**Driverless haul truck for open-pit mines**

**Who and why**
- Mining companies buy these in fleets to carry ore and waste from shovel to crusher, day and night, with nobody aboard.
- A fitter must still be able to drive one by hand in the workshop.

**Output**
- 150 trucks a year
- Factory cost under US$4 million each

**Work**
- Payload 290 t; empty mass at most 250 t
- Loaded, on an 8% ramp with 2% rolling resistance: 15 km/h up, and 40 km/h down without friction brakes
- 55 km/h loaded on the level
- Body raised in 25 s
- A 12-hour shift without refuelling, at half engine power on average

**Size**
- At most 17 m long and 11 m wide
- Loading height over the side at most 7.5 m
- Body raised: at most 16 m high, tail at least 1.5 m above the ground
- Turning circle over the outer front tyre at most 35 m

**Must fit**
- The mines' stock tyres: 53/80 R63, 3,750 mm across, on 36.00/5.0 x 63 rims
- The mines' 2-inch fast-fill fuel nozzles

**People and safety**
- Roll-over protection designed to ISO 3471: 2.51 MN and 734 kJ sideways from the driver's side, 4.41 MN down, 2.0 MN lengthwise
- First step at most 700 mm up (ISO 2867)
- Emergency stop and battery isolation within 2 m of the ground

**Environment**
- Dust, mud and flying rock; electronics must breathe filtered air

**Our shop**
- A heavy-equipment works with cutting, forming, welding, machining, heat treatment, painting and assembly. Outside suppliers offer castings, forgings, mouldings, rubber, electronics, hydraulics and engines.

## Design

**What 290 tonnes does to the wheels**

Empty truck and payload come to 515 t. On four of the stock tyres each would carry 129 t. With six it is 86 t, so I choose two axles with duals at the rear and aim for a third of the weight in front. Each front wheel then carries 842 kN. A third axle would lower this, but its tyres scrub in every turn of a 35 m circle. The wheelbase is 6,350.

**Electric wheels, because of the way down**

Going down the ramp, gravity less rolling resistance leaves 6%: 303 kN, or 3.4 MW at 40 km/h. A mechanical drive would put that heat into oil. At a 50 K rise that takes about 2,300 L/min through coolers. Electric motors send it to resistor grids in open air, so the truck is diesel-electric.

Uphill the pull is 505 kN, or 473 kN m a wheel; each drive is rated at 600 and peaks at 930. Two motors of 1,200 kW give 2,400/505 = 4.75 m/s. A 2,611 kW diesel turns the alternator. Each motor drives its wheel through a 32.62:1 planetary reducer.

**Front wheels beside the engine**

A beam axle at wheel height, 1,875, would run through the engine: the crankshaft lies at 2,290 and the sump reaches down to 1,480. So each front wheel hangs on its own nitrogen-over-oil strut, whose rod is also the kingpin. The wheel's centre is 920 outside it, so the rod bends under 775 kN m: 169 MPa in a solid 360 bar. A ring-shaped collar of 38 plate round the engine ties both struts to the frame. Fourteen M36 bolts hold each strut, most of them low, where the wheel prises the foot off.

The frame is two box rails, 305 wide, with webs of 25 to 32 and flanges mostly of 51.

**A rear axle on one pin**

The axle box has a nose that hangs on one spherical bearing under the middle cross tube. Two struts carry the load and a swing link locates the box sideways. The axle can roll 6.5 degrees without twisting the frame.

The price is side thrust at the pin. One wheel pulling alone at 930 kN m pushes 496 kN, 2.69 m off centre, against a 2.65 m lever: about 500 kN along the pin. Shared by two plain 51 lugs, that bends them to some 370 MPa, over yield. Two gussets therefore brace each lug.

Each wheel frame is bolted to the box by 48 M36. The loaded truck's 2,360 kN m adds 4 x 2,360/(48 x 1.56) = 126 kN to the lowest bolt, against 550 of preload.

**Tipping inside the height limit**

The body turns on 200 pins at the frame's tail and tips 55 degrees. Its floor rises 10 degrees to the rear, so it ends 45 degrees down. The rams need 2,979 of stroke but have only 2,079 between pins when shut. A single-stage ram cannot do that; three stages of 995 can.

At lift-off the payload asks 2.845 MN x 1.86 m = 5.3 MN m and the body about 0.6 more. Two 305 bores at 172 bar give 2.51 MN x 3.19 m = 8.0. Filling both rams takes 316 L, or 21 s at 908 L/min.

The body's floor is 19 wear plate, its front 13 and its sides 8. Sixteen rows of 51 ribs, up to 240 deep, stiffen the floor; thicker plain plate would use up the mass.

**Steering**

Two 150/80 cylinders turn the knuckles, which a tie rod joins. Turning the tyres at a standstill, with an effective friction of 0.3, asks 2 x 842 x 0.3 x 1.03 = 520 kN m. The cylinders give 780 straight ahead but much less at full lock, so the truck may have to roll to reach it.

**Processes for 150 a year**

No press or forging die pays at this volume. Most of the structure is profile-cut S355 plate, rolled where curved, with sawn tube and box section. One platform plate, turned over, serves both sides, and many lugs and webs are shared. The body's skin and floor ribs are 450 HB plate, welded with preheat.

Wheel frames, hubs and knuckles have flanges, necks and bearing seats in one piece. The wheel frame is 1.7 m across and 1.9 m long: a sand pattern is affordable, a forging die is not. Their flanges are faced and bearing seats ground. Pins are 42CrMo4, turned, hardened and ground; the body's pivot pins are sawn from ground bar. Hub caps are spun. Seals and flaps are cut from rubber sheet.

Engine, alternator, motors, reducers, brakes, struts, cylinders, bearings, tyres and nearly all electronics are bought; the small stop-relay board is our own.

**A cab that must survive a roll**

The cab stands on the left deck and is built round two closed rings of 250 x 150 x 25 tube. With plastic hinges at the headers' faces, 1,149 apart, four posts resist 8 x 420/1.149 = 2.92 MN sideways. Lengthwise the weaker axis gives 8 x 287/1.249 = 1.84 MN. Sixteen M36 hold the cab to the deck, and thirty more anchor that deck.

**Air, cables and hoses**

A blower feeds filtered air to a plenum behind the inverter cabinet. Another sends air down a duct into the shut axle box, so it must leave through the motors. Each motor phase has two 630 mm2 cores, 371 A apiece when retarding. Split, lined cleats hold them along the rail, with slack at the axle. The pumps draw 1,450 L/min through a 152 bore at 1.3 m/s.

**Seeing, boarding and stopping**

Five radars and two lidars look out through a bowed steel guard on the bumper. A boarding stair folds up at the bumper's left end. At about 85 kg and 0.72 m it asks 600 N m of an 800 N m self-locking actuator. Stop button and battery isolator stand at the platform's front edge.

**Building and servicing it**

The frame is welded first. Subframe, engine, alternator, pumps and radiator are craned in, then the rear axle, with its motors and hubs, is raised from below. Front struts and spindles follow, then grille, decks, cabinets and cab. Wheels, rams and tanks come next, and the body last.

The cabinet's roof unbolts to lift out the racks. A greaser feeds eight pins on the frame; the others are greased by gun. A wire sling is meant to hold the raised body during work beneath it; its strength must be worked out before anyone goes under.

**Check against the brief**

The model does not yet have the changes required below: the braces at the cab's rear posts, the stronger cab bolts, the stair's sixth tread and stronger actuator, and the throttle and brake pedals.

- Payload 290 t: the design load; weld fatigue life is to be tested. Empty mass: met by estimate, 224.8 t. My piece-by-piece sum is nearer 232 t, so weigh the first truck.
- Length 15.3 m and width 9.6 m: met. Loading height 6.65 m: met.
- Body raised: height met, 14.05 m. Tail: open. It is 1.68 m up as drawn, but rear struts fully in leave 1.53, before the tyres flatten. Work out its height while tipping, and cut the tip angle if it falls under 1.5.
- Ramp up: to be tested. The motors allow 17 km/h, but even 15 km/h takes 2,104 kW at the wheels, 81% of the diesel's power, and the rest must cover losses, fans and pumps; add these up before release. Ramp down: met by calculation, 4,026/303 = 13.3 m/s (48 km/h). Level: met, 65 km/h; 55 takes 101 kN x 15.3 m/s = 1.5 MW of the motors' 2.4.
- Turning circle: met, 31.4 m over the tyre.
- Body raised in 21 s: met.
- Shift: met by estimate. About 5,200 L lasts 16 h at half power (1,306 x 0.21/0.84 = 326 L/h).
- Tyres and rims fit; the tyre supplier must confirm 86 t each. Fast-fill receiver: met.
- Roll-over: missed lengthwise, the rest to be tested. Sideways force (2.92 MN) and downward load (5.7 MN a post) pass by calculation. Lengthwise, 1.84 MN misses 2.0 unless the steel's hardening makes up the rest. Before release the rear posts must be braced at their feet, against the floor's side beams behind the doors, until the frame resists 2.0. The 734 kJ needs about 0.25 m of sway and has no reserve in the cab's bolts. More or thicker bolts must be worked out before release, so that the posts yield first. A push from the truck's middle is not covered.
- First step: missed when the truck rides high. It is 684 mm up at the drawn ride height, but a front strut that stands slightly higher takes it past 700. Before release the stair needs a sixth tread, and an actuator with reserve for its weight. Stop and isolator: met, 1.76 m up as drawn and 1.97 with the front struts fully out.
- Filtered air: met for the power cabinet, whose blower has an inlet filter. How the controller box breathes must still be settled.
- Mud and rock: canopy, flaps and sensor guard are drawn; their protection is to be tested.
- Driving by hand: missed as it stands. The cab has seats, a steering wheel and a mode switch, but no throttle or brake pedal yet. Both must be added at the console before release, the brake pedal reaching the brake valves without the autonomy computer.
- 150 a year: served by cut plate and sand patterns, but the shop's hours are still to be worked out.
- Cost: not costed, which must be done against the US$4 million. Shared plates, sand castings and bought drives serve it.

Other weak spots: service-brake stopping distance is unproved; it must be worked out, then measured loaded on the 8% ramp before anyone works near the truck. The nose joint's welds need strain gauges on the first truck. The rear hub is thick at its outer bearing shoulder and may shrink there, so the foundry must prove that casting.

design.py (build123d, millimetres) builds the pieces and their assembly, and ends with product, the parts list, where each made piece names the folder of its shop programs. Its other words: bodies: what moves as one, the first standing still; joins: how the copies of a body hold; joints: a tree, each at 0 in the pose drawn; stops: copies that meet at the end of a range; loops: pins that close a linkage; couples: gears, screws, belts and cables; rolls: how it runs on the floor; cables: drawn only; order: each copy with the way it comes from, and how far; show: about six seconds of the product at work; along: threaded on before the wire is fixed; carries: the load of its use; yearly: how many are made in a year; spec: the ratings, loads, sizes and flows of such a product; drives: what moves each axis; tools: tool points with their payload; harnesses: wires and cables with their ends, holds and runs, cut to length. Part 1 of 12:

FILE: design.py
"""Autonomous diesel-electric mining haul truck, 290 t payload, at full size.

x runs to the driver's left, y to the rear, z up; the origin is on the ground under the front axle.
Plates are drawn in the two truck coordinates of their plane, bars and tubes along their own z.
"""
import math
from collections import namedtuple

from build123d import *


def sin(a):
    return math.sin(math.radians(a))


def cos(a):
    return math.cos(math.radians(a))


def tan(a):
    return math.tan(math.radians(a))


def spaced(first, last, count):
    return [first + (last - first) * k / (count - 1) for k in range(count)]


def via(x, y):
    """A point that an outline passes on an arc from the point before to the point after."""
    return (x, y, None)


def rect(x0, x1, y0, y1, r=0):
    return [(x0, y0, r), (x1, y0, r), (x1, y1, r), (x0, y1, r)]


def centred(w, h, r=0):
    return rect(-w / 2, w / 2, -h / 2, h / 2, r)


def both_halves(points):
    """An outline that is symmetric about x = 0, from its half at +x."""
    return points + [(-p[0], *p[1:]) for p in points[::-1] if p[0]]


def grid(xs, ys, *rest):
    return [(x, y, *rest) for x in xs for y in ys]


def circle_of(count, pcd, *rest, start=0.5):
    return [(pcd / 2 * math.cos(a), pcd / 2 * math.sin(a), *rest) for a in (2 * math.pi * (k + start) / count for k in range(count))]


def sized(points, d):
    return [(x, y, d) for x, y in points]


# ---- materials, finishes and stock
STEEL, WEAR, ALLOY, STAINLESS, CAST_STEEL = "structural steel S355", "wear steel 450 HB", "alloy steel 42CrMo4", "stainless steel 304", "cast steel"
COPPER, BRONZE, RUBBER, NITRILE, LAMINATE = "copper", "phosphor bronze", "rubber NR", "rubber NBR", "FR4"
YELLOW, GREY, SILVER, BLACK = "#f7b910 paint", "#39434c paint", "#a9aaa6 paint", "#17181a paint"
T3, T5, T6, T8, T10, T13, T16, T19 = 3.04, 4.76, 6.35, 7.94, 9.53, 12.7, 15.88, 19.05
T25, T32, T38, T51, T76, T102 = 25.4, 31.75, 38.1, 50.8, 76.2, 101.6
PITCH = {3: 0.5, 6: 1, 8: 1.25, 12: 1.75, 14: 1.5, 16: 2, 20: 2.5, 24: 3, 27: 2, 36: 3}  # a hole of one of these sizes is tapped
HEXAGON = {6: (10, 4), 8: (13, 5.3), 12: (18, 7.5), 16: (24, 10), 20: (30, 12.5), 24: (36, 15), 36: (55, 22.5)}  # ISO 4017 heads
SEAM, FIT_UP = 0.1, 2  # root gap of a weld between curved faces; how much wider a torch-cut hole is than the tube welded in it

# ---- main sizes
UP, DOWN, LEFT, RIGHT, FRONT, REAR = (0, 0, 1), (0, 0, -1), (1, 0, 0), (-1, 0, 0), (0, -1, 0), (0, 1, 0)
WHEELBASE, FRONT_TRACK, REAR_TRACK, DUAL_SPACING = 6350, 6000, 5370, 1630
AXLE_Z, TYRE_W, RIM_D, RIM_W, RIM_FLANGE = 1875, 1300, 1600, 914, 127  # 53/80 R63 on a 36.00/5.0 rim
DECK_Z, LOADING_Z, PAYLOAD_KG = 4350, 6650, 290000
RAIL_X, RAIL_W = 900, 305
RAIL_IN, RAIL_OUT = RAIL_X - RAIL_W / 2, RAIL_X + RAIL_W / 2
RAIL_KNEE, RAIL_SLOPE = (2100, 3380), 7  # from here the top of the rail rises under the body
PIVOT, TIP = (6950, 4150), 55
PIVOT_D, PIVOT_PLAY = 200, 3
HOIST_X, HOIST_FOOT, HOIST_HEAD = 1330, (3450, 1750), (1270, -270)  # foot in y and z; head along and above the floor
# Pinned joints on ISO 12240 spherical bearings: pin, ball, gap between the lugs, eye diameter and width, lug height and radius
Joint = namedtuple("Joint", "pin ball gap eye width height radius")
SMALL, MEDIUM, LARGE = Joint(80, 130, T102, 200, 60, 180, 95), Joint(120, 190, 140, 290, 85, 220, 135), Joint(160, 240, 200, 400, 100, 300, 185)
LUG_T, CLAMP_HOLE = T51, 9
PIN_HEAD, PIN_THREAD, PIN_PLAY, PIN_FLOAT, BALL_PLAY, BALL_PROUD, CLEVIS_PLAY = 16, (24, 50), 0.2, 0.6, 0.1, 3, 0.5
TAB = (30, 20)  # from a weld tab's hole to its root and to its tip
EAR_ROOT = 115 - T51  # from a bolt ear's hole to its root
PIN_FLAT, NIPPLE, GREASE_HOLE = 2, 14, 7.5  # a welded tab lies against a flat of each head; grease goes down the pin to the middle of its bearing
DOWEL_D, DOWEL_L, DOWEL_OUT, DOWEL_HOLE = 50, 120, 50, 55  # ISO 8752 spring pins take the torque and shear of the bolted flanges
PAD, PAD_HOLES = 340, grid((-130, 130), (-130, 130))  # tapped pad that tanks, valves and accumulators bolt to

BUMPER_Y, BUMPER_Z, BUMPER_HALF = (-4100, -3800), (1420, 1670), 2440
WEB_SEAMS = (BUMPER_Y[1], -300, 2100, 4000, 5900, 7700)
TAIL_Z, TOP_SEAMS = 3036, (2500, 6300)
FRONT_TOP = [(BUMPER_Y[1], BUMPER_Z[1]), (-3250, BUMPER_Z[1], 600), (-520, 3100, 600), (WEB_SEAMS[1], 3100)]
FRONT_BELLY = [(BUMPER_Y[1], BUMPER_Z[0]), (-3300, BUMPER_Z[0], 600), (-2900, 1230, 600), (-1750, 1230, 600), (-520, 1800, 600), (WEB_SEAMS[1], 1800)]
MID_BELLY = [FRONT_BELLY[-1], (1400, 1800, 1500), (2800, 1300, 1500), (3500, 1300)]
REAR_BELLY = [MID_BELLY[-1], (4100, 1300, 600), (5350, TAIL_Z, 1200), (6300, TAIL_Z)]
FRONT_TUBE, MID_TUBE, TAIL_TUBE = (-2600, 1570, 508), (3700, 2250, 660), (7150, 3480, 610)  # y, z, diameter
PIVOT_BOSS_D, BUSH_D, BUSH_L, BUSH_PRESS = 340, 240.5, 95, 0.2  # the bush is bored large by what pressing closes it
COLLAR_Z, COLLAR_R, COLLAR_HALF, COLLAR_ARC = 2540, (1220, 1540), 300, 60
SEAT_X, SEAT_Z, STRUT_ROWS = 1720, (2600, 3550), spaced(2660, 3490, 11)
SHELF_X = (1210, SEAT_X)  # the same plate carries the swing link's lugs on the axle box
STRUT_BOLTS = grid((-340, 340), STRUT_ROWS[:6] + STRUT_ROWS[-1:])  # most stand low, where the wheel's load prises the foot off
STRUT_DOWELS = grid((-340, 340), STRUT_ROWS[6:-1])
HOIST_BRACKET, PLENUM_Z, BODY_SWITCH_Y = (400, 220), 3450, 2420
DECK_BEAM = 250
DECK_UNDER = DECK_Z - T10 - DECK_BEAM
CAP_UNDER = DECK_UNDER - T38
OUTRIGGER_X, DECK_BOLT_X = (700, 3600), (1000, *spaced(1850, 3200, 10))  # thirty M36 anchor a side deck, and with it the roll-over frame
UPRIGHT_Y, UPRIGHT_IN, UPRIGHT_EDGE = (-2750, -2450), 1560, [(2400, 1290), (2400, 1700), (2760, 3000), (3330, 3150)]
FLAP_HOLES = grid((2850, 3100), [3200]) + [(2480, 2300)]
NOSE_PIN, STRUT_Y, STRUT_FOOT_Z = (0, MID_TUBE[0], 1550), 7480, 1400
STRUT_HEAD_Z = TAIL_Z - MEDIUM.height
LINK_FRAME, LINK_AXLE = (RAIL_IN - MEDIUM.height, WHEELBASE, 3190), (-430, WHEELBASE, 3000)
STEER_Z, ANCHOR = 1300, (130, 1600)
NOSE_CLAMPS = [(-170, 250), (170, 250)]
NOSE_GUSSETS = (-11, 11)  # degrees round the middle cross tube: two brace each nose lug against the axle's side thrust
SUBFRAME_X, SUBFRAME_Y, SUBFRAME_Z, BEARER_Y = 560, (-2150, 3250), (1690, 1850), (-1950, 2950)
STOOL_W, SUBFRAME_BOLT_Y = 160, (-80, 80)  # the subframe's middle seat, on the collar's keel
CUSHION_D, CUSHION_T, CUSHION_HOLE, CUSHION_GRIP = 130, 50, 50, SUBFRAME_Z[1] - SUBFRAME_Z[0]  # subframe and radiator float between pairs of cushions
SUBFRAME_SEAT, SUBFRAME_BOLTS = SUBFRAME_Z[0] - CUSHION_T, grid((-SUBFRAME_X, SUBFRAME_X), [y + s for y in (*BEARER_Y, 0) for s in SUBFRAME_BOLT_Y])
CANISTER_X, CANISTER_Y, CANISTER_Z, CANISTER_D, CANISTER_FEET = 400, (4400, 5900), 3560, 560, (4700, 5600)
CANISTER_SEAT = CANISTER_Z - CANISTER_D / 2 - 40
TANK_X, FUEL_ARMS, OIL_ARMS = 1740, [(2800, 1750), (2800, 2750), (3900, 1620), (3170, 2750)], [(2800, 1750), (2800, 2750)]  # the tanks leave room to draw the rams' pins
DIAPHRAGM_H = 560
ACCUMULATORS, VALVES = [(560, 2450), (930, 2450)], [(560, 2450), (2150, 2800)]  # y and z on the left and the right rail
ACCUMULATOR_R, ACCUMULATOR_STAND = 140, 205  # barrel of 230 bore, and its axis over the pad, which leaves room for the bolts
RADIATOR_Y, RADIATOR_Z, RADIATOR_HALF, RADIATOR_FEET = (-3330, -2960), (1950, 4060), 1480, grid((-1400, 1400), [-2890])
RADIATOR_SEATS, RADIATOR_LUG_Y = (1790, 3480), -2820  # tops of the shelves and the stays

# ---- bumper platform, grille and stairs
PLATFORM_Z, PLATFORM_Y = BUMPER_Z[1] + T16, -2900
GRILLE_Y, GRILLE_HALF, POST_W, GRILLE_Z = (-3480, -3335), 1520, 110, (1980, 3065, 3165, 4200)
MESH, MESH_BAR = (108, 45), 11
HEADLAMPS, TURN_LAMPS = [(1420, 4105), (1245, 4105), (1420, 2960), (1235, 2960)], [(1040, 2960)]
LAMP_PANELS = [(1150, 4005), (930, 2860)]  # inner lower corners
GRILLE_FEET = grid([GRILLE_HALF - 45, GRILLE_HALF + POST_W + 45], [-3410])
LADDER_X, LADDER_Y, RUNG_PITCH = (1740, 1790), (-3290, -2930), 300
STAIR_TOP, STAIR_SLOPE, STAIR_Y, STRINGER, TREADS = (-976, 4263), 45.75, (-4030 - T10, -3500), 150, 11
STAIR_RAIL, STAIR_POSTS, POST_PLATE, POST_BOLTS = 650, (300, 1590, 2780), (210, STRINGER), grid((-87, 87), (-45, 45))
LANDING_X = (-1680, -1000)
BATTERY_BOX, BATTERY, BATTERY_X = (875, -4090, -3515, 2050), (283, 527, 250), (-450, -150, 150, 450)
BATTERY_Y, BATTERY_BOLTS = -3790, grid((-650, 650), [-3785])
BATTERY_PORT = (-3640, 1965, 110)  # y, z and diameter: the cables' way to the isolator, which is worked from the ground; a vent at the other end
BATTERY_LINER = (2 * BATTERY_X[-1] + BATTERY[0] + 12, BATTERY[1] + 12)
LID_BOLTS = grid((-820, 820), (BATTERY_BOX[1] + T3 + TAB[0], BATTERY_BOX[2] - T3 - TAB[0]))
SENSOR_HALF, SENSOR_Y, SENSOR_R, SLOT_Z, SENSOR_FLOOR = 770, -4460, 1655, (1710, 1843), BUMPER_Z[1] - 40  # the guard is bowed, and the heads fan out behind it
SENSOR_CENTRE, SENSOR_ARC = (0, SENSOR_Y + SENSOR_R), math.degrees(math.asin(SENSOR_HALF / SENSOR_R))
SENSOR_WINDOWS = {s * angle: span for s in (-1, 1) for angle, span in ((0, 7), (8.6, 6.6), (16.7, 5.7), (23.6, 5.5))[::s]}  # degrees round the bow
LIDARS_AT = list(SENSOR_WINDOWS)[1::4]
RADARS_AT = [angle for angle in SENSOR_WINDOWS if angle not in LIDARS_AT]
RADAR_H, LIDAR_H = 205, 180
SCANNER, SCANNER_FEET = (-1180, -4050), grid((-180, 180), [300])
FIRE_TANK, GREASER, VESSEL_FEET = (-2105, -3350), (2080, -3200), circle_of(4, 460)
GREASER_R, INJECTOR_BANKS, INJECTOR_X, GREASE_LINE = 165, [(-150, 770), (-5, 690)], spaced(-48, 48, 4), 10  # the banks' x and z on the pump's outlet rail
STOP_BUTTON, ISOLATOR, BUMPER_RAILS = (2050, -4040), (1270, -3900), [(-2000, -4070), (2020, -4079)]
ISOLATOR_FEET, ISOLATOR_Z, CABLE_GUARD = grid((-75, 75), [0]), 85, (1040, -4030)
BUMPER_COVER, BUMPER_COVER_X, COVER_SCREWS = (670, 200), 2090, grid((-300, 300), (-70, 70))
SMALL_COVER, SMALL_COVER_X, SMALL_COVER_SCREWS = (140, 180), 980, grid((-48, 48), (-68, 68))
FOLD_PIVOT, FOLD_Y, FOLD_L, FOLD_W, FOLD = (2530, 1610), (-4030, -3500), 1420, 190, 135
FOLD_TREADS = range(190, FOLD_L, 280)  # from the pivot; let down, the last is under the 700 that ISO 2867 allows a first step
FOLD_ROOT = (70, 200)  # radius and length of the stringers' taper, which comes down on a tube
ACTUATOR_UNIT = "self-locking electric rotary actuator 24 V 170 W, 800 N m"
ACTUATOR_BOLTS, TAIL_LAMPS = circle_of(4, 155), (-520, -330, 330, 520)

# ---- power module, exhaust, tanks and hydraulics
ENGINE_UNIT = "V18 two-stage turbocharged diesel, 2611 kW at 1800 rpm, with lagged manifolds and turbochargers, fan, two starters, 24 V 275 A charger and 50 A fused take-off"
CRANK_Z, ENGINE_Y, ALTERNATOR_END, PUMP_Y, FAN_Z = 2290, (-2100, 900), 2350, (2750, 3300), 3020
BELL_BOLTS, BELL_SPIGOT, ALTERNATOR_NECK = circle_of(16, 1110), (1000, 12), 500
ALTERNATOR_TERMINALS = (620, 1280, 2740)  # outboard of the exhaust, under a cleat on the rail
ENGINE_FEET, ALTERNATOR_FEET, PUMP_FEET = (grid((-SUBFRAME_X, SUBFRAME_X), ys) for ys in ((-1700, -1560, 380, 520), (1500, 1950), (2720, 3175)))
EXHAUST_D, EXHAUST_WALL, EXHAUST_X, EXHAUST_Z = 219, 4, 280, 3330
LAGGING_T = 30  # keeps the skin near 100 C with 450 C inside
EXHAUST_RISE = math.degrees(math.atan2(math.hypot(CANISTER_X - EXHAUST_X, CANISTER_Z - EXHAUST_Z), CANISTER_Y[0] - ENGINE_Y[1]))
TAIL_RISE, TAIL_PIPE = 30, 720  # the tail pipes climb over the tail cross tube and blow to the rear
INTAKE_D, INTAKE_WALL, INTAKE_L, HUMP_HOSE = 273, 4, 755, 400
AIR_INLET = (720, UPRIGHT_Y[1] + INTAKE_L, 3380)
COUPLING_L = 55
SUCTION_PORT, RETURN_PORT, FUEL_PORT = (2750, 1380), (2600, 2150), (2620, 1400)  # y and z on the tanks' inner ends
SUCTION_HOSE, STRAINER_D, STRAINER_OUTLET, PUMP_INLET = 175, 200, (-50, 50, 150), (120, 2520, -260)  # 152 bore: the pumps' 1450 L/min flow at 1.3 m/s
FUEL_TANK, OIL_TANK = (2500, 4100, 1200, 3050, 1800), (2500, 3120, 1250, 3050, 900)  # y, y, z, z, width: 5300 and 950 litres
BAFFLE_AT, DRAIN_AT = spaced(0, FUEL_TANK[4], 5)[1:-1], 1600  # from the fuel tank's inner end; the drain's twin in the roof is the filling vent

# ---- wheels and hubs
WHEEL_UNIT = "53/80 R63 radial tyre mounted on a five-piece 36.00/5.0 x 63 rim"
TREAD_LUGS, RIM_OFFSET, RIM_RING, WHEEL_BOLTS, HUB_FLANGE_D = 42, 280, 40, circle_of(24, 1400), 1480
TREAD_DEPTH, CENTRE_RIB, SHOULDER = 95, 170, (1810, 555)  # half the width of the centre rib; radius and half width at the tread's edge
CUP_SHOULDER, SEAT_RELIEF, LEAD_IN = (20, 30), 7, 1  # height and length of the cast ring behind a cup; a spindle is cast this much under its seats between them
HUB_RIBS, CAST_RIB = range(30, 360, 60), 50
CONE_PLAY, CUP_PRESS, BEARING_GAP, SHIM = 0.04, 0.15, 0.1, 1.52  # the cups turn and are pressed in; the cones slide on, and the shim is chosen to set their preload
PILOT_PLAY, ADAPTER_BORE, RIM_BORE = 0.5, 1064, 1310
FRONT_BARREL_D, REAR_BARREL_D, PLUG, PLUG_L, OIL_WAY, GASKET_T, GASKET_SQUEEZED = 740, 1200, 27, 18, 40, 3, 2.5
FRONT_OIL, REAR_OIL = (910, (0, 60)), (REAR_TRACK / 2, (0, 45))  # place along the axle and angles of the drain and the level plug

# ---- rear axle and wheel drives: z of these pieces is the distance from the truck's centre line; wheel frame and hub are steel castings
BOX_R, BOX_HALF = 850, 975
BOX_END = BOX_HALF + T102
FRAME_FACE = BOX_END + T102
NOSE_HALF, NOSE_Y, NOSE_TOP, NOSE_KEEL = 330, NOSE_PIN[1] + 300, 24, 700  # the nose's top rises at this angle
NOSE_STRAP = (35, 25, 264)  # the sides' depth under the axle box, the height of their toes and the angle at which they end
TANG_Z = (-390, 190)  # from the pin: the eye's tang, 580 deep where it passes the end plates
NOSE_EYE_R, NOSE_EYE_T, NOSE_RACE_D, NOSE_RACE_W = 220, T102, 270, T76
NOSE_RING, NOSE_RECESS_D, NOSE_BOLTS, NOSE_THREAD = (380, 245), 384, circle_of(16, 310), (16, 26)  # the race lies between a shoulder and a bolted ring of the same bore
NOSE_SEAT = ((NOSE_EYE_T - NOSE_RACE_W) / 2, (NOSE_EYE_T + NOSE_RACE_W) / 2 + BEARING_GAP)  # shoulder and recess, from the eye's right face
NOSE_ROOF, NOSE_FLOOR = (Pos(0, NOSE_Y + T76, NOSE_PIN[2] + z) * Rot(a, 0, 0) for z, a in ((160, NOSE_TOP), (TANG_Z[0], 0)))
HATCH_W, HATCH_ARC, HATCH_D, HATCH_BOLTS = 520, 18, 900, circle_of(8, 830)
SHELL_TURN = 5  # the axle box's two shells are alike: one opens into the nose, the other to the hatch
FOOT_CLAMPS = [(-300, -50), (-230, 60)]
FOOT_DEPTH, FOOT_THROAT = 390, 220  # a strut foot lug's depth under its pin, and the radius of its throat
# 48 bolts hold each wheel frame; the loaded truck's 2360 kN m adds 126 kN to the lowest, against 550 of preload
FRAME_BOLTS = [(780 * cos(bay + a), 780 * sin(bay + a)) for bay in range(0, 360, 30) for a in (5, 11, 19, 25)]
MOTOR_BOLTS, REAR_BRAKE_BOLTS, REAR_ROTOR_BOLTS = circle_of(8, 1080), circle_of(8, 1320), circle_of(8, 1260)
RETAINER_PCD, DRUM_BOLTS, ADAPTER_BOLTS = 707, circle_of(6, 1130, start=0), circle_of(30, 1130)
RETAINER_BOLTS = [p for step in (-1, 0, 1) for p in circle_of(8, RETAINER_PCD, start=0.28 * step)]  # their friction holds the peak torque; the dowels are the reserve
RETAINER_CLAMPS, SPLINE_R, SPLINE_PLAY = circle_of(2, 820, start=0), 10, 0.25
RETAINER_DOWELS, REAR_BRAKE_DOWELS, REAR_ROTOR_DOWELS = circle_of(8, RETAINER_PCD), circle_of(4, 1320, start=0), circle_of(4, 1260, start=0)
GUSSET = (240, 90, 420)  # foot, head and length, under a radiator shelf and beside a nose lug
BRAKE_DISC_X, SPINDLE_D, REAR_BEARING = 1677 - T76, 793.75, (793.75, 1060.45, 115)
REAR_HUB_X = ((REAR_TRACK - DUAL_SPACING) / 2 + RIM_OFFSET, (REAR_TRACK + DUAL_SPACING) / 2 - RIM_OFFSET - RIM_RING - T76 - 50)
SPINDLE_END, DRUM_END, SPLINE = REAR_HUB_X[1] - 70, 3860, (18, 250, 290)
SPINDLE_BORE, FRAME_DOWELS = 620, [p for start in (1 / 6, 5 / 6) for p in circle_of(4, 1400, start=start)]
CARRIER_D, FRAME_NECK, FRAME_COLLAR = 1420, 800, 860
# Cooling air: blower, duct, nose, sealed axle box, the motors' end shields and stator ducts, the wheel frames' flanges, and out between their ribs
MOTOR_IRON, MOTOR_DUCTS, MOTOR_OUTLETS, AIR_PORT = (440, 900), circle_of(8, 750), circle_of(8, 960, start=0), 92
BRAKE_TUBE_R, BRAKE_TUBE_X, COOLING_AT = (660, 885.5), BOX_HALF, (30, 150)
FRAME_RIBS = spaced(22.5, 337.5, 8)
BRAKE_TUBE_D, BRAKE_BOSS, BOSS_PROUD = 26.9, 44, 20
BRAKE_TUBES = [(1, 45), (1, 135), (-1, 45), *grid([1], COOLING_AT), *grid([-1], COOLING_AT[::-1])]  # side and angle: three to apply the brakes, four to cool them
REAR_BRAKE_PORTS = [(BRAKE_TUBE_R[0] * cos(a), BRAKE_TUBE_R[0] * sin(a)) for a in (45, 135, *COOLING_AT)]  # the first is plugged on the right brake, and bleeds the line
RATIO = 32.62
MOTOR_UNIT = "three-phase cage traction motor 1200 kW driving, 2013 kW retarding, force-ventilated, 29 kN m, 3200 rpm, 1800 V, with speed sensor"
PARK_UNIT = "spring-applied dry multi-disc parking brake, 25 kN m"
REDUCER_UNIT = "two-stage planetary wheel reducer 32.62:1, 950 kN m"
REAR_BRAKE_UNIT = "oil-cooled multi-disc rear wheel brake with face seal and bleed screw, 172 bar"
REAR_BEARING_UNIT = "taper roller bearing, inch series, 793.75 x 1060.45 x 115"
REAR_STRUT_UNIT = "nitrogen-over-oil rear suspension strut, 239 stroke"
LINK_END_UNIT = "weld-on rod end with spherical bearing, 120 bore"
NOSE_END_UNIT = "spherical plain bearing 160 x 270 with extended inner ring"
STRUT_CHEEK = (100, 140, 11)  # radii between which a cheek of the rear strut's head eye falls, and by how much
REAR_TRAVEL, AXLE_ROLL, LINK_TANG = (-134, 105), 6.5, 230
DUCT_D, DUCT_AT, DUCT_MITRE, CABLE_PORTS, HOSE_PORT = 324, 1050, 40, grid((-175, 175), [480]), (200, 1550)  # places along the nose's top

# ---- front corners and steering; knuckle and hub are steel castings
KINGPIN_X, FRONT_TRAVEL, INNER_LOCK, OUTER_LOCK = 2080, (-128, 200), 37, 26.7  # the outer tyre runs on a circle of 30 m
TIE_PIN, STEER_PIN, ARM_SLEEVE_D = (-320, 800), (100, 1040), 116  # from the kingpin; the inner cylinder keeps a lever of 540 at full lock
ARM_RELIEF = (-25, 935, 60)  # corner and radius of the cut-back between the arm's eyes
ROD_BOLTS, ROD_D, ROD_TAPER, ROD_DRAW, SLEEVE_BORE = circle_of(4, 190), 360, 1 / 12, 5, 380.5  # four bolts draw the rod's taper into a slit sleeve; there is no shoulder
FRONT_ROTOR_DOWELS = circle_of(4, 940, start=1 / 6)
FRONT_BRAKE_DOWELS = [p for p in circle_of(8, 950) if abs(p[1]) > abs(p[0])]
ARM_Z = STEER_Z - SMALL.gap / 2 - LUG_T
KNUCKLE_Z, KNUCKLE_R, KNUCKLE_FACE = (STEER_Z + SMALL.gap / 2 + LUG_T + T102, 2200), 240, 270
KNUCKLE_D, STUB_COLLAR, STUB_BORE, KNUCKLE_LAND, KNUCKLE_PAD = 1080, 480, 240, 295, 3  # the brake's bolts bear outside the land; the boss ends in raised pads
KNUCKLE_RIBS, KNUCKLE_RIB = (250, -300), [(190, 200), (270, 40), (270, -150), (205, -289)]  # two ribs round the boss, on which the casting stands and is screwed down
RIB_HOLES = [polar(280, angle + turn) for angle in spaced(213, 327, 4) for turn in (-5, 5)]
SLEEVE_LAND = 160  # the taper sleeve bears at both ends of the boss, whose middle is cored out
BRAKE_FLANGE_D, FRONT_ROTOR_BOLTS = 1040, circle_of(6, 940, start=0)
FRONT_BEARING = (425.45, 590.55, 90)
FRONT_HUB_X = (700, FRONT_TRACK / 2 + RIM_OFFSET - T76 - KINGPIN_X)  # from the kingpin
FRONT_BRAKE_BOLTS = [p for p in circle_of(8, 950, start=0) if abs(p[0]) > 1]
FRONT_BRAKE_PORTS, FRONT_COOLING_PORTS = grid((-405, 405), [170]), grid((-420, 420), [-150])
HUB_CAP = [(360, 0), (280, 0, 20), (190, -150, 30), (0, -150)]  # radius and z of the inside
HUB_CAP_BOLTS, STUB_BOLTS = circle_of(16, 660), circle_of(6, 330)
FRONT_STRUT_UNIT = "nitrogen-over-oil front suspension strut, 328 stroke"
FRONT_BRAKE_UNIT = "oil-cooled multi-disc front wheel brake with face seal, 172 bar"
FRONT_BEARING_UNIT = "taper roller bearing, inch series, 425.45 x 590.55 x 90"
STEER_UNIT = "double-acting steering cylinder 150/80 x 1040, 276 bar, with cushioned ends and position sensor"
TIE_END_UNIT = "weld-on rod end with spherical bearing, 80 bore"
STEER_BARREL, STEER_BORE, STEER_ROD, TIE_D, TIE_TANG = 184, 150, 80, 110, 200
STEER_TRAVEL, STEER_PISTON = (-553, 487), (760, 840)  # the inner cylinder bottoms at full lock: it is the steering stop
TIE_ENDS = [(s * (KINGPIN_X + TIE_PIN[0]), TIE_PIN[1], STEER_Z) for s in (1, -1)]
STEER_ENDS = [((s * ANCHOR[0], ANCHOR[1], STEER_Z), (s * (KINGPIN_X + STEER_PIN[0]), STEER_PIN[1], STEER_Z)) for s in (1, -1)]

# ---- air cleaners
CLEANER_X, CLEANER_Z, CLEANER_D, CLEANER_DEPTH = (2030, 2570, 3095), 3815, 460, 330
CLEANER_BOLTS = [(1850, 3190), (2270, 3190), (1835, 4020), (2300, 4020), (2835, 4020), (3280, 4030)]
CUP_X, INTAKE_PORT = (2020, 2530, 2840, 3150), (1800, 3750)
FLAP = (2420, 3220, 1580, 3260)
FLAP_WEIGHT, FLAP_WEIGHT_BOLTS = (2440, 3080, FLAP[2], FLAP[2] + 50), grid(spaced(2500, 3020, 3), [FLAP[2] + 25])

# ---- decks and handrails
DECK_Y, DECK_X, BEAM_W = (-3200, 1900), (1560, 3720), 150
DECK_BAY = (DECK_Y[1] - DECK_Y[0]) / 3
DECK_FEET_Y = (UPRIGHT_Y[1] + 80, -400, 400)
JOIST_Y, JOIST_HALF = (-430, 370, -2200, -1200, 910, 1500), DECK_X[0] - BEAM_W - 2  # each joist of the centre deck is two webs, lapped over mid-span
PIPE, PIPE_WALL, RAIL_H, KNEE_H, TOE_H = 38, 5, 905, 443, 90
PIPE_BEND = 2 * PIPE  # one standard die bends every rail
LONG_RAIL, SHORT_RAIL, END_RAIL = 2430, 1650, 600
SIDE_RAIL_X, SIDE_RAIL_Y, FRONT_RAIL = 3650, (-1800, 670), (2575, DECK_Y[0] + 40)
WALKWAY_RAIL_X, WALKWAY_X = 3850, 3960  # on the cab's side the rail stands on a rolled edge outside the deck
UNIT_Z = DECK_Z + T38  # top of the pads that cab, cabinet and grids bolt to
CAB_X, CAB_Y, CAB_BELT, CAB_SILL, CAB_TOP, CAB_RAKE = (1540, 3170), (-2350, -400), 4640, 5100, 6050, 12
CAB_MIDDLE, CAB_FEET_X, CAB_FEET_Y = sum(CAB_X) / 2, spaced(145, 745, 4), (CAB_Y[0] - EAR_ROOT, CAB_Y[1] + EAR_ROOT)  # sixteen M36 hold the cab down
CAB_FEET = grid([CAB_MIDDLE + s * x for s in (-1, 1) for x in CAB_FEET_X], CAB_FEET_Y)
SEAT_BAR, WELD_SLOT = (CAB_MIDDLE - DECK_X[0], -55, 105), (50, -10, 40)  # half length, and outer and inner edge from the line of bolts
CABINET_X, CABINET_Y, CABINET_TOP = (-1100, 1215), (-1300, -300), 5950
CABINET_FEET = grid((CABINET_X[0] - 45, CABINET_X[1] + 45), (-1200, -400))
GRID_X, GRID_Y, GRID_TOP = (-3270, -1770), (-2200, 1600), 5215
GRID_FEET = grid((GRID_X[0] - 45, GRID_X[1] + 45), (-2050, -300, 1450))
BLOWERS, AUX_FEET = [(0, 1130), (-1020, 330)], grid((-330, 330), (-330, 330))
PLENUM_DEPTH = 205
SPOUT = (110, CABINET_Y[1] + PLENUM_DEPTH - BLOWERS[1][1], 660)
TRANSFORMER, BRAKE_CABINET, CABLE_WELL = (-1120, 1250), (2400, 600), rect(-740, 740, 1580, 1740, 30)
ALTERNATOR_WELL = rect(405, 600, 925, 1300, 40)
FRONT_HOLE, LOOM_HOLE, GRID_PORT_Y, GRID_PORT_Z = (1300, -2760), (-1330, 790), (-400, -50), 5110
MAST, MAST_D, MAST_TOP, BRACE_X, BRACE_Z = (-3240, DECK_Y[0] - 50), 60, 7560, -2330, 6850
MAST_PLATE_Z, RAIL_FOOT_BOLTS, DECK_LUG_X = 25, grid((-35, 35), [0]), 3000  # heights from the middle of the deck's beam
EXTINGUISHER, FIRE_VALVE, GRAB_BRACKET_Z = (3500, -2650), (-2400, 2060), (3000, 4040)
NOZZLE_X, NOZZLE_PORT, FIRE_LINE_Z = -400, 75, 2120  # heads hang over the engine's front, its turbochargers and the exhausts; a fourth faces the pumps
FIRE_NOZZLES = [((NOZZLE_X, y - T13, DECK_UNDER + T38), DOWN) for y in JOIST_Y[2:5]] + [((-RAIL_IN, 2650, 2620), LEFT)]
LEFT_FRAME_Z, RIGHT_FRAME_Z = (4540, 5600), (5020, 5690)  # of the mirrors' guards
LEFT_FRAME_X, MIRROR_STRUT = (3830, 4290), [(3690, DECK_Z), (3690, 4750), (4020, 5440), (4020, LEFT_FRAME_Z[1] - PIPE / 2)]
CORNER_CAMERAS, STUB_AERIALS = [(4090, LEFT_FRAME_Z[0]), (-4210, RIGHT_FRAME_Z[0])], [(4050, LEFT_FRAME_Z[1])]
STAIR_CAMERA_X = -690  # hangs under the knee rail over the grille
MIRROR_POST, MIRROR_POST_H, MIRRORS = (SIDE_RAIL_X, DECK_Y[0] + 70), 1370, [(4230, 5190), (-4110, 5350)]
WHIP, WHIP_FOOT, WHIP_TOP = (3300, DECK_Y[0] + 110), DECK_Z + MIRROR_POST_H, 8190
MODE_X, MODE_LAMP_X, MODE_HOOD_Z, MODE_STUD, MODE_OUT, MARKER = (3430, 3950), (3560, 3730, 3870), 4590, 30, 125, (3470, 4215)
DUCT_HOSE = (260, 1150)  # the flexible length of the cooling duct, from the nose
CLEANER_UNIT = "three-element dry air cleaner with pre-cleaner and dust cups"
STAIR_KNEE = (STAIR_RAIL + STRINGER / 2 - PIPE / 2) / 2
STEP_Y = (-4050, -4050 + T10 + KNEE_H - PIPE / 2)  # the step's rungs are cut as the stanchions are
LOOP_D, STEP_RAIL_X = 27, -2395
LOOP_Y = (STEP_Y[0] - T10 - LOOP_D / 2, STEP_Y[1] + LOOP_D / 2)  # a grab loop hangs outside each stile
STAIR_RAIL_Y, LANDING_POST = STAIR_Y[0] - 2 * T10 - PIPE / 2, LANDING_X[0] + 25 + END_RAIL + PIPE / 2  # both rails end on the landing's post
STAIR_RAIL_Z, STAIR_RAIL_JOINT = 5125, 2840

# ---- cab, control cabinet and grids
CAB_FLOOR_Z = UNIT_Z + T13
SCREEN, CAB_VENT, BEACON_X = (60, 60, 800), (1650, 2215, 4655, 5000), (1835, 2855)  # windscreen margin, foot and head along the rake
SIDE_WINDOWS, CAB_DOOR, DOOR_SEAL = [(-1260, -800), (-1950, -1490)], (-2030, -1410), 3  # the doors stand ahead of the cabinet
DOOR_SEAL_FREE = 4  # the shut door squeezes it by a quarter
CAB_DOOR_Z, DOOR_LAP, DOOR_SWING = (CAB_BELT + 20, CAB_TOP - 110), 40, (110, 180)  # the left door swings clear of the handrail, the right one folds back
DOOR_FACE, HINGE_OUT, HINGE_GAP = T8, 12, 11  # a door's face and its hinge pin over the wall; the pin from the door's edge
HINGE_Y, HINGE_Z, LATCH_AT = CAB_DOOR[0] - HINGE_GAP, (4900, 5700), (CAB_DOOR[1] - 95, 5020)
# Roll-over frame: two closed rings of posts and headers, tied by side beams at roof and floor; every joint is a full-penetration weld
ROPS, ROPS_NARROW, ROPS_WALL = 250, 150, 25  # hot-finished S355J2H, bent about its strong axis; one section serves all, so the front posts stand wider behind the windscreen
ROPS_X = (CAB_X[0] + T19 + ROPS / 2, CAB_X[1] - T19 - ROPS / 2)
ROPS_Y = (-2070, CAB_Y[1] - T51 - ROPS_NARROW / 2)  # the rear ring stands against its sill, and gussets tie the front ring to its own
ROPS_GUSSET_X = [x + s * 85 for x in ROPS_X for s in (-1, 1)]
BEACON_Y, WIPERS, CAB_LUGS = -1930, grid((2300, 2900), [15]), grid((1620, 3090), [-2070])
VENT_SCREWS = grid(spaced(CAB_VENT[0] + 20, CAB_VENT[1] - 20, 3), [CAB_VENT[3] - 18]) + grid((CAB_VENT[0] + 20, CAB_VENT[1] - 20), [4670])
DASH_SCREWS = grid(spaced(2130, 3030, 4), [5045]) + grid((2260, 3030), [4900])
SIDE_WINDOW_Z, SEATS, SEAT_FEET = (5150, 5850), [(2700, -1150), (2000, -1150)], grid((-200, 200), [-290])
CONSOLE, CONSOLE_FEET, CAB_PORT_Z = (2355, -2100), grid((-300, 300), [150]), 4850
CONSOLE_HALF, CONSOLE_KICK, CONSOLE_PLAY = 535, 125, 5  # it stands between the front posts, astride the ring's foot
COLUMN, COLUMN_RAKE, COLUMN_L, WHEEL_R = (SEATS[0][0] - CONSOLE[0], 30, 620), 40, 380, 185  # foot on the console
CONSOLE_UNIT = "cab console, 24 V: displays, mode switch, air conditioner with filter and 70 W fan, and steering wheel on a friction-damped column with angle sensor"
WIPER_UNIT = "self-parking worm-geared wiper motor 24 V 40 W, 6 N m, 85 degree sweep"
WIPER_SWEEP, WIPER_SHAFT, WIPER_OUT, WIPER_SCREWS = 85, 13, T5 + 2, grid((-40, 40), [0])
# Cab air: front vent, filter, fan and coils in the console, face vents and demisting slots, and out by slots in the back wall
CAB_INTAKE, CAB_RELIEF = (1730, 2175, 4665, 4955), [rect(1800, 2000, z, z + 12) for z in range(4700, 4820, 30)]
HINGE_UNIT = "weld-on friction hinge, 12 pin, 10 N m"
HANDLE_UNIT = "weld-on quarter-turn door latch with detents and inside lever"

DOOR_X, DOOR_W, DOOR_Z = (-610, 150, 870), 660, (4480, 5890)
RACK_X, RACK_Y, RACK_FEET, RACK_H = (-680, 0, 680), CABINET_Y[1] - T5 - 330, grid((-200, 200), [-370]), 1350  # right inverter, rectifier, left inverter
GRID_LANES = {"a": 5400, "b": 5580}  # the retarder cables leave above the plenum
TERMINAL_WINDOWS, AUX_PORT = [rect(x - 130, x + 130, 4430, 4620, 30) for x in RACK_X] + [rect(-250, 110, GRID_LANES["a"] - 80, GRID_LANES["b"] + 80, 30)], (RACK_X[0] + 220, 4700, 100)
# Cabinet air: blower, plenum on the back wall, a window into each rack, up through its heat sinks, and out under the hoods
WEB_L = DECK_X[1] - DECK_X[0] - 2 * BEAM_W  # two deck webs are the plenum's floor and roof
AIR_Z, PLENUM_H, RACK_INLET = UNIT_Z + SPOUT[2], 310, rect(-260, 60, -130, 130, 20)
SIDE_BOX, HOODS, HOOD_Y, HOOD_TOP, MESH_W = (-1460, 5470), [(-1110, -420), (-215, 1165)], (-1050, -350), 6375, 655
HOOD_FLARE = (55, 170)
FILTER, FILTERS = 592, grid((-768, 150, 800), [sum(HOOD_Y) / 2])  # EN 15805 panel filters under the hoods
HOOD_BOLTS = grid([HOOD_Y[1] - TAB[0]], (5990, 6300))  # the hoods' rear panels unbolt, to change the filters
CABINET_LUG_X, CABINET_HINGE_Z = (-640, 130), spaced(4620, 5700, 3)
ROOF_BOLTS = grid((-1040, -340, 340, 1100), (CABINET_Y[0] + T8 + TAB[0], CABINET_Y[1] - T5 - TAB[0]))  # the roofs come off to lift out racks and stacks
GRID_ROOF_X = -FRONT_RAIL[0] - SHORT_RAIL / 2 - 30
GRID_ROOF_BOLTS = grid((GRID_X[0] - TAB[0], GRID_X[1] + TAB[0]), spaced(-2040, 1440, 4))
SIDE_BOX_Y, SIDE_LID_BOLTS = CABINET_Y[0] + 420, grid([-1280], (SIDE_BOX[1] + T3 + TAB[0], CABINET_TOP - TAB[0]))
GLAND, GLAND_Y, GLAND_T = (-1350, -1165), SIDE_BOX_Y - 50, 8  # a slit rubber plate shuts the box's floor round the looms
GLAND_HOLES = {"aerial": (-1320, 12.5), "rear": (-1230, 17), "front": (-1195, 15.5)}  # x and diameter
BOARD, BOARD_AT, BOARD_HOLES = (160, 100), (-1280, 5790), grid((-74, 74), (-44, 44))
BOARD_PLUGS = {"J1": (-66, -38), "J2": (-55, -38), "J3": (60, 36), "J4": (50, -38)}  # supply, stop button, computer, enables
COMPUTER_AT, COMPUTER_FEET = (-1280, 5610), grid((-125, 125), [0])
STACK_X, STACK_FEET, GRID_FINS = (-2890, -2150), grid([0], (-1820, 1820)), 8
DOOR_BOLTS = grid((20 - DOOR_W / 2, DOOR_W / 2 - 20), (DOOR_Z[0] + 90, DOOR_Z[1] - 60))
FRONT_WHEELS, INNER_WHEELS, OUTER_WHEELS = (0, FRONT_TRACK / 2, False), (WHEELBASE, (REAR_TRACK - DUAL_SPACING) / 2, False), (WHEELBASE, (REAR_TRACK + DUAL_SPACING) / 2, True)

# ---- dump body; its plates are butted from blanks of the cutting table's size
BODY_HEEL, FLOOR_SLOPE, FLOOR_L, BODY_HALF = (2400, 3860), 10, 8490, 4340
FLOOR_R, BILGE_R, BILGE_LIP, FLOOR_BAYS = 21000, 700, 60, 3
FLOOR_ARC = math.degrees(math.asin((BODY_HALF - BILGE_R) / (FLOOR_R - BILGE_R)))
BILGE_V = FLOOR_R - (FLOOR_R - BILGE_R) * cos(FLOOR_ARC)  # height of the bilge's centre over the keel
RIB_AT, RIB_DEPTH, RIB_T = [700, 1800, 2900, 4000, 5300, 6300, 7200], 240, T51
HEAP_RIB_AT = [350, 2300, 3300, 3650, 3830, 5150, 5800, 6750, 7450]  # further ribs under the heap and the tail, and each side of the pivot
RIB_TAPER = (2900, 220, 100)  # a rib's depth at this x, and at the bilge
WALL_RIB_X, WALL_RIB = (560, 1700, 2900), 260  # the front wall is stiffened on the load's side
SIDE_JOINT, SIDE_END, TOP_RAIL_END = 3600, 7500, 9000
TOP_RAIL = (150, 60)  # a bar on the load's side of the top edge
TOP_RAIL_Z = LOADING_Z - TOP_RAIL[0] / 2
TOP_RAIL_L = (TOP_RAIL_END - BODY_HEEL[0] + (TOP_RAIL_Z - BODY_HEEL[1]) * tan(FLOOR_SLOPE)) / 2  # two lengths reach the front wall
CANOPY_Y, ARCH_Z, CANOPY_R, FASCIA_R = -2660, -4800, 12110, (12000, 12330)  # arcs about one centre at ARCH_Z
BEAM_X, BEAM_Z = (4270, 4470), (6310, 6560)
KNEE_X, KNEE_Y, KNEE_Z, KNEE_SWEEP = (BEAM_X[0], 4540), -1600, 5730, (300, 6170)  # the knee's soffit is one arc through this y and z
CANOPY_ARC = math.degrees(math.asin(BEAM_X[0] / (CANOPY_R + T6)))
CANOPY_BAY, ARCH_AT, ARCH_DEPTH = 1540, [-1900, -700, 500], 70
ARCH_ARC = 2 * math.degrees(math.asin(BEAM_X[0] / CANOPY_R)) / 3
PANEL_X = (880, 2640)  # seams of the front wall
FASCIA_SEAM, LIFT_EYE, CANOPY_LUG_Y, CANOPY_LUG_ANGLE = 1500, (2780, 7030), -200, 10.7
SHED, EAVE_Z, EAVE_L = (330, 135), 6485, 1000  # width and fall of the eaves and the rock wings
WING_AT, WING_SLOPE, WING_L = (4900, 5410), 13.7, 3950
SILL_Y, PAD_T, PAD_AT = (2500, 6300), T19, [400, 1400, 2400, 3400]
SILL_X = (RAIL_IN - PIVOT_PLAY, RAIL_OUT + PIVOT_PLAY)
TAIL_SILL_END, MID_FLAP = 10150, (2250, 3640, 1350)
RAM_UNIT = "three-stage double-acting hoist cylinder 305/255/210 x 2985, 172 bar"
RAM_BORES, RAM_RODS, RAM_STROKE, RAM_BASE, RAM_GLAND = (305, 255, 210), (285, 235, 170), 995, 260, 1720
EAR_CLAMPS, EJECTOR, EJECTOR_GAP, EJECTOR_SLEEVE = [(-200, 180), (200, 180)], (RIB_AT[4] + RIB_T + EAR_ROOT, 0, 2380), 40, (49.3, 37)
PIVOT_PIN_L = SILL_X[1] - SILL_X[0] + 2 * T76 + 0.6
EYE_OUT, EYE_D, SLING_Y, SLING_ANCHOR = 55, 56, 8500, (510, -12)  # the body-up sling is stowed between the sills; x and angle of its eye on the axle box
UP_SWITCH = (30 - RAIL_IN, 7272, 3968), 22.4  # place and lean of the switch that the right pivot ear comes down to at full tip

# ---- where the wiring is held: foot, the way it stands, the way the loom runs
BRIDGE_H, CLEAT_H, CLEAT_HALF, CLEAT_GAP, CLEAT_STRAP, CLEAT_BOLTS = 22, 80, 108, 1, 12, grid((-94, 94), [0])
GROMMET_BORE, GROMMET_D, GROMMET_LIP = 104, 128, (140, 14)  # lines each cleat, and seals the cables into the nose
HOOD_X = GRILLE_HALF + 80
SIDES = (("left", 1), ("right", -1))
GREASE_WAY = [(-1750, 2000, 0), (-600, 2000, 0), (550, 2000, 0), (1550, 1950, 0), (3200, 1780, 0), (4300, 1850, 45), (5450, 3120, 20), (6000, 3100, -15), (6700, 3090, 15)]  # y, z and slope inside the left rail
BELLY_FALL = (MID_BELLY[1][1] - MID_BELLY[2][1]) / (MID_BELLY[2][0] - MID_BELLY[1][0])
UNDER_RAILS = {"steering supply": (-1, 1900, 38), "accumulator": (1, 1900, 38), "hoist supply": (-1, 2330, 60),  # side, y and diameter of each hose
               **{f"{side} {way}": (s, y, d) for side, s in SIDES for way, y, d in (("raise", 2180, 50), ("lower", 2050, 38), ("return", 1975, 60))}}


def under_rail(s, y):
    return (s * RAIL_X, y, MID_BELLY[1][1] - BELLY_FALL * (y - MID_BELLY[1][0])), tuple(Vector(0, -BELLY_FALL, -1).normalized()), LEFT


def on_axle_box(x, angle):
    return (x, WHEELBASE + BOX_R * cos(angle), AXLE_Z + BOX_R * sin(angle)), (0, cos(angle), sin(angle)), LEFT


BRIDGES = {
    "cabinet": {f"{loom} {k}": ((CABINET_X[0], y, z), RIGHT, DOWN) for loom, y in (("front", -1200), ("aerial", -1060), ("rear", -930)) for k, z in ((1, 5200), (2, 4750))}
    | {f"grid {k}{lane}": ((x, CABINET_Y[1], z), REAR, RIGHT) for lane, z in GRID_LANES.items() for k, x in ((1, -500), (2, -1050))},
    "cab": {f"cab {k}": ((ROPS_X[0] + ROPS / 2, ROPS_Y[0], z), LEFT, UP) for k, z in ((1, 5330), (2, 5620))}
    | {f"cab {k}": ((CONSOLE[0], y, CAB_FLOOR_Z), UP, REAR) for k, y in ((3, -1650), (4, -860))},
    "centre deck": {
        "front 3": ((-1300, -1480, DECK_Z), UP, FRONT), "front 4": ((-1300, -2000, DECK_Z), UP, FRONT), "front 5": ((-1300, -2500, DECK_Z), UP, FRONT),
        **{f"cross {k}": ((x, -2950, DECK_Z), UP, LEFT) for k, x in enumerate((-800, 0, 800), 1)},
        **{f"aerial {k}": ((-1480, y, DECK_Z), UP, FRONT) for k, y in enumerate((-1400, -2100, -2800), 3)},
        **{f"whip {k}": ((x, -3050, DECK_Z), UP, LEFT) for k, x in enumerate((-1000, 100, 1200), 1)},
        "rear 3": ((-1330, -600, DECK_Z), UP, REAR), "rear 4": ((-1490, 0, DECK_Z), UP, REAR), "rear 5": ((-1490, 560, DECK_Z), UP, REAR),
        **{f"deck {k}": ((x, -160, DECK_Z), UP, LEFT) for k, x in enumerate((-950, 330, 1250), 1)}},
    "side decks": {"mast 1": ((-1950, -3050, DECK_Z), UP, RIGHT), "mast 2": ((-2900, -3050, DECK_Z), UP, RIGHT), "deck 4": ((2050, -170, DECK_Z), UP, LEFT),
               "whip 4": ((2150, -3000, DECK_Z), UP, LEFT), "whip 5": ((3050, -3000, DECK_Z), UP, LEFT),
               **{f"{side} beam {k}": ((s * x, -2850, DECK_Z), UP, (s, 0, 0)) for side, s in SIDES for k, x in ((1, 2050), (2, 3100))},
               **{f"{side} beam 3": ((s * DECK_X[1], DECK_Y[0] + 220, 4180), (s, 0, 0), FRONT) for side, s in SIDES},
               **{f"mast {name}": ((MAST[0] + s * MAST_D / 2, MAST[1], z), (s, 0, 0), UP) for name, s, z in (("foot", -1, 4650), ("middle", -1, 5020), ("top", 1, 7250))},
               "left mirror": ((MIRROR_STRUT[0][0], MIRROR_POST[1] + PIPE / 2, 4660), REAR, UP), "right mirror": ((-MIRROR_POST[0], MIRROR_POST[1] - 25, 5020), FRONT, RIGHT)},
    "grille": {**{f"{side} hood {k}": ((s * HOOD_X, -3150, z), (-s, 0, 0), DOWN) for side, s in SIDES for k, z in enumerate((3850, 2900, 2000), 1)},
               **{f"{side} post {k}": ((s * GRILLE_HALF, -3375, z), (-s, 0, 0), DOWN) for side, s in SIDES for k, z in ((1, 3650), (2, 3220))}},
    "frame": {
        "bumper 1": ((-1250, -3420, PLATFORM_Z), UP, LEFT),
        "bumper 3": ((1780, -3450, PLATFORM_Z), UP, FRONT), "bumper 4": ((1950, -3800, PLATFORM_Z), UP, FRONT),
        "starter": ((80, FRONT_TUBE[0], FRONT_TUBE[1] + FRONT_TUBE[2] / 2), UP, LEFT),
        "rear 6": ((-1250, COLLAR_HALF + T25, 3800), REAR, DOWN),
        **{f"rail {k}": ((-RAIL_OUT, y, 3020), RIGHT, REAR) for k, y in ((1, 900), (2, 1700))},
        **{f"rail {k}": ((-RAIL_IN, y, 3130), LEFT, REAR) for k, y in enumerate(range(2400, 6500, 1000), 3)},
        "rail 8": ((-600, WEB_SEAMS[-1] - 60, 3170), FRONT, LEFT),
        **{f"brake {k}": ((RAIL_IN, y, 3130), RIGHT, REAR) for k, y in enumerate(range(2500, 5000, 800), 1)},
        **{f"brake cross {k}": ((x, COLLAR_HALF + T25, 3950), REAR, RIGHT) for k, x in ((1, 850), (2, -850))},
        **{f"{side} brake 1": ((s * 1620, COLLAR_HALF, 3250), REAR, DOWN) for side, s in SIDES},
        **{name: under_rail(s, y) for name, (s, y, _) in UNDER_RAILS.items()},
        "lower riser": ((RAIL_OUT, 2200, 2500), LEFT, UP),
        "steer 1": ((-RAIL_OUT, 1240, 2000), RIGHT, DOWN),
        **{f"steer {k}": ((x, ANCHOR[1] + SMALL.height, 1540), FRONT, LEFT) for k, x in ((2, -560), (3, 380))}},
    "rear axle": {f"{side} nose": ((s * (NOSE_HALF - T38), 5150, 1640), (-s, 0, 0), REAR) for side, s in SIDES}
    | {"parking brake": ((NOSE_ROOF * Pos(235, 1250, T25)).position, Plane(NOSE_ROOF).z_dir, Plane(NOSE_ROOF).y_dir)}
    | {f"axle brake {k}": on_axle_box(x, a) for k, (x, a) in enumerate(((700, 135), (600, 45), (-600, 45)), 1)},
    "frame, lower": {"isolator": ((1030, -3560, PLATFORM_Z), UP, (-cos(45), sin(45), 0)),
                     **{f"{side} cooling {k}": ((s * RAIL_IN, y, 2720), (-s, 0, 0), REAR) for side, s in SIDES for k, y in ((1, 3500), (2, 4600))},
                     **{f"keel {k}": ((x, -COLLAR_HALF, z), FRONT, LEFT) for k, (x, z) in enumerate(((-1100, 1650), (-400, 1230), (400, 1230), (1100, 1650)), 1)},
                     "collar cooling": ((1520, COLLAR_HALF, 2500), REAR, UP),
                     **{f"front cooling {k}": ((RAIL_OUT, y, 3020), LEFT, REAR) for k, y in ((1, 1250), (2, 1850))},
                     "cooling return": under_rail(1, 2330)},
    "axle, lower": {"axle cooling 1": on_axle_box(-600, 150), "axle cooling 2": (*on_axle_box(-770, 90)[:2], REAR), "axle cooling 3": (*on_axle_box(620, 90)[:2], REAR),
                    "axle cooling 4": on_axle_box(600, 150)},
    "whip post": {f"whip {name}": ((WHIP[0], WHIP[1] + 25, z), REAR, UP) for name, z in (("foot", 4700), ("top", 5550))},
    "fire line": {"fire 1": ((-1720, UPRIGHT_Y[0], FIRE_LINE_Z), FRONT, LEFT), **{f"fire {k}": ((-1600, UPRIGHT_Y[1], z), REAR, UP) for k, z in ((2, 2800), (3, 3700))},
                  "fire 5": ((-RAIL_IN, 1350, 3100), LEFT, DOWN), "fire 6": ((-RAIL_IN, 2000, 2850), LEFT, REAR), "fire 4": ((NOZZLE_X, DECK_FEET_Y[1], DECK_UNDER), DOWN, REAR)},
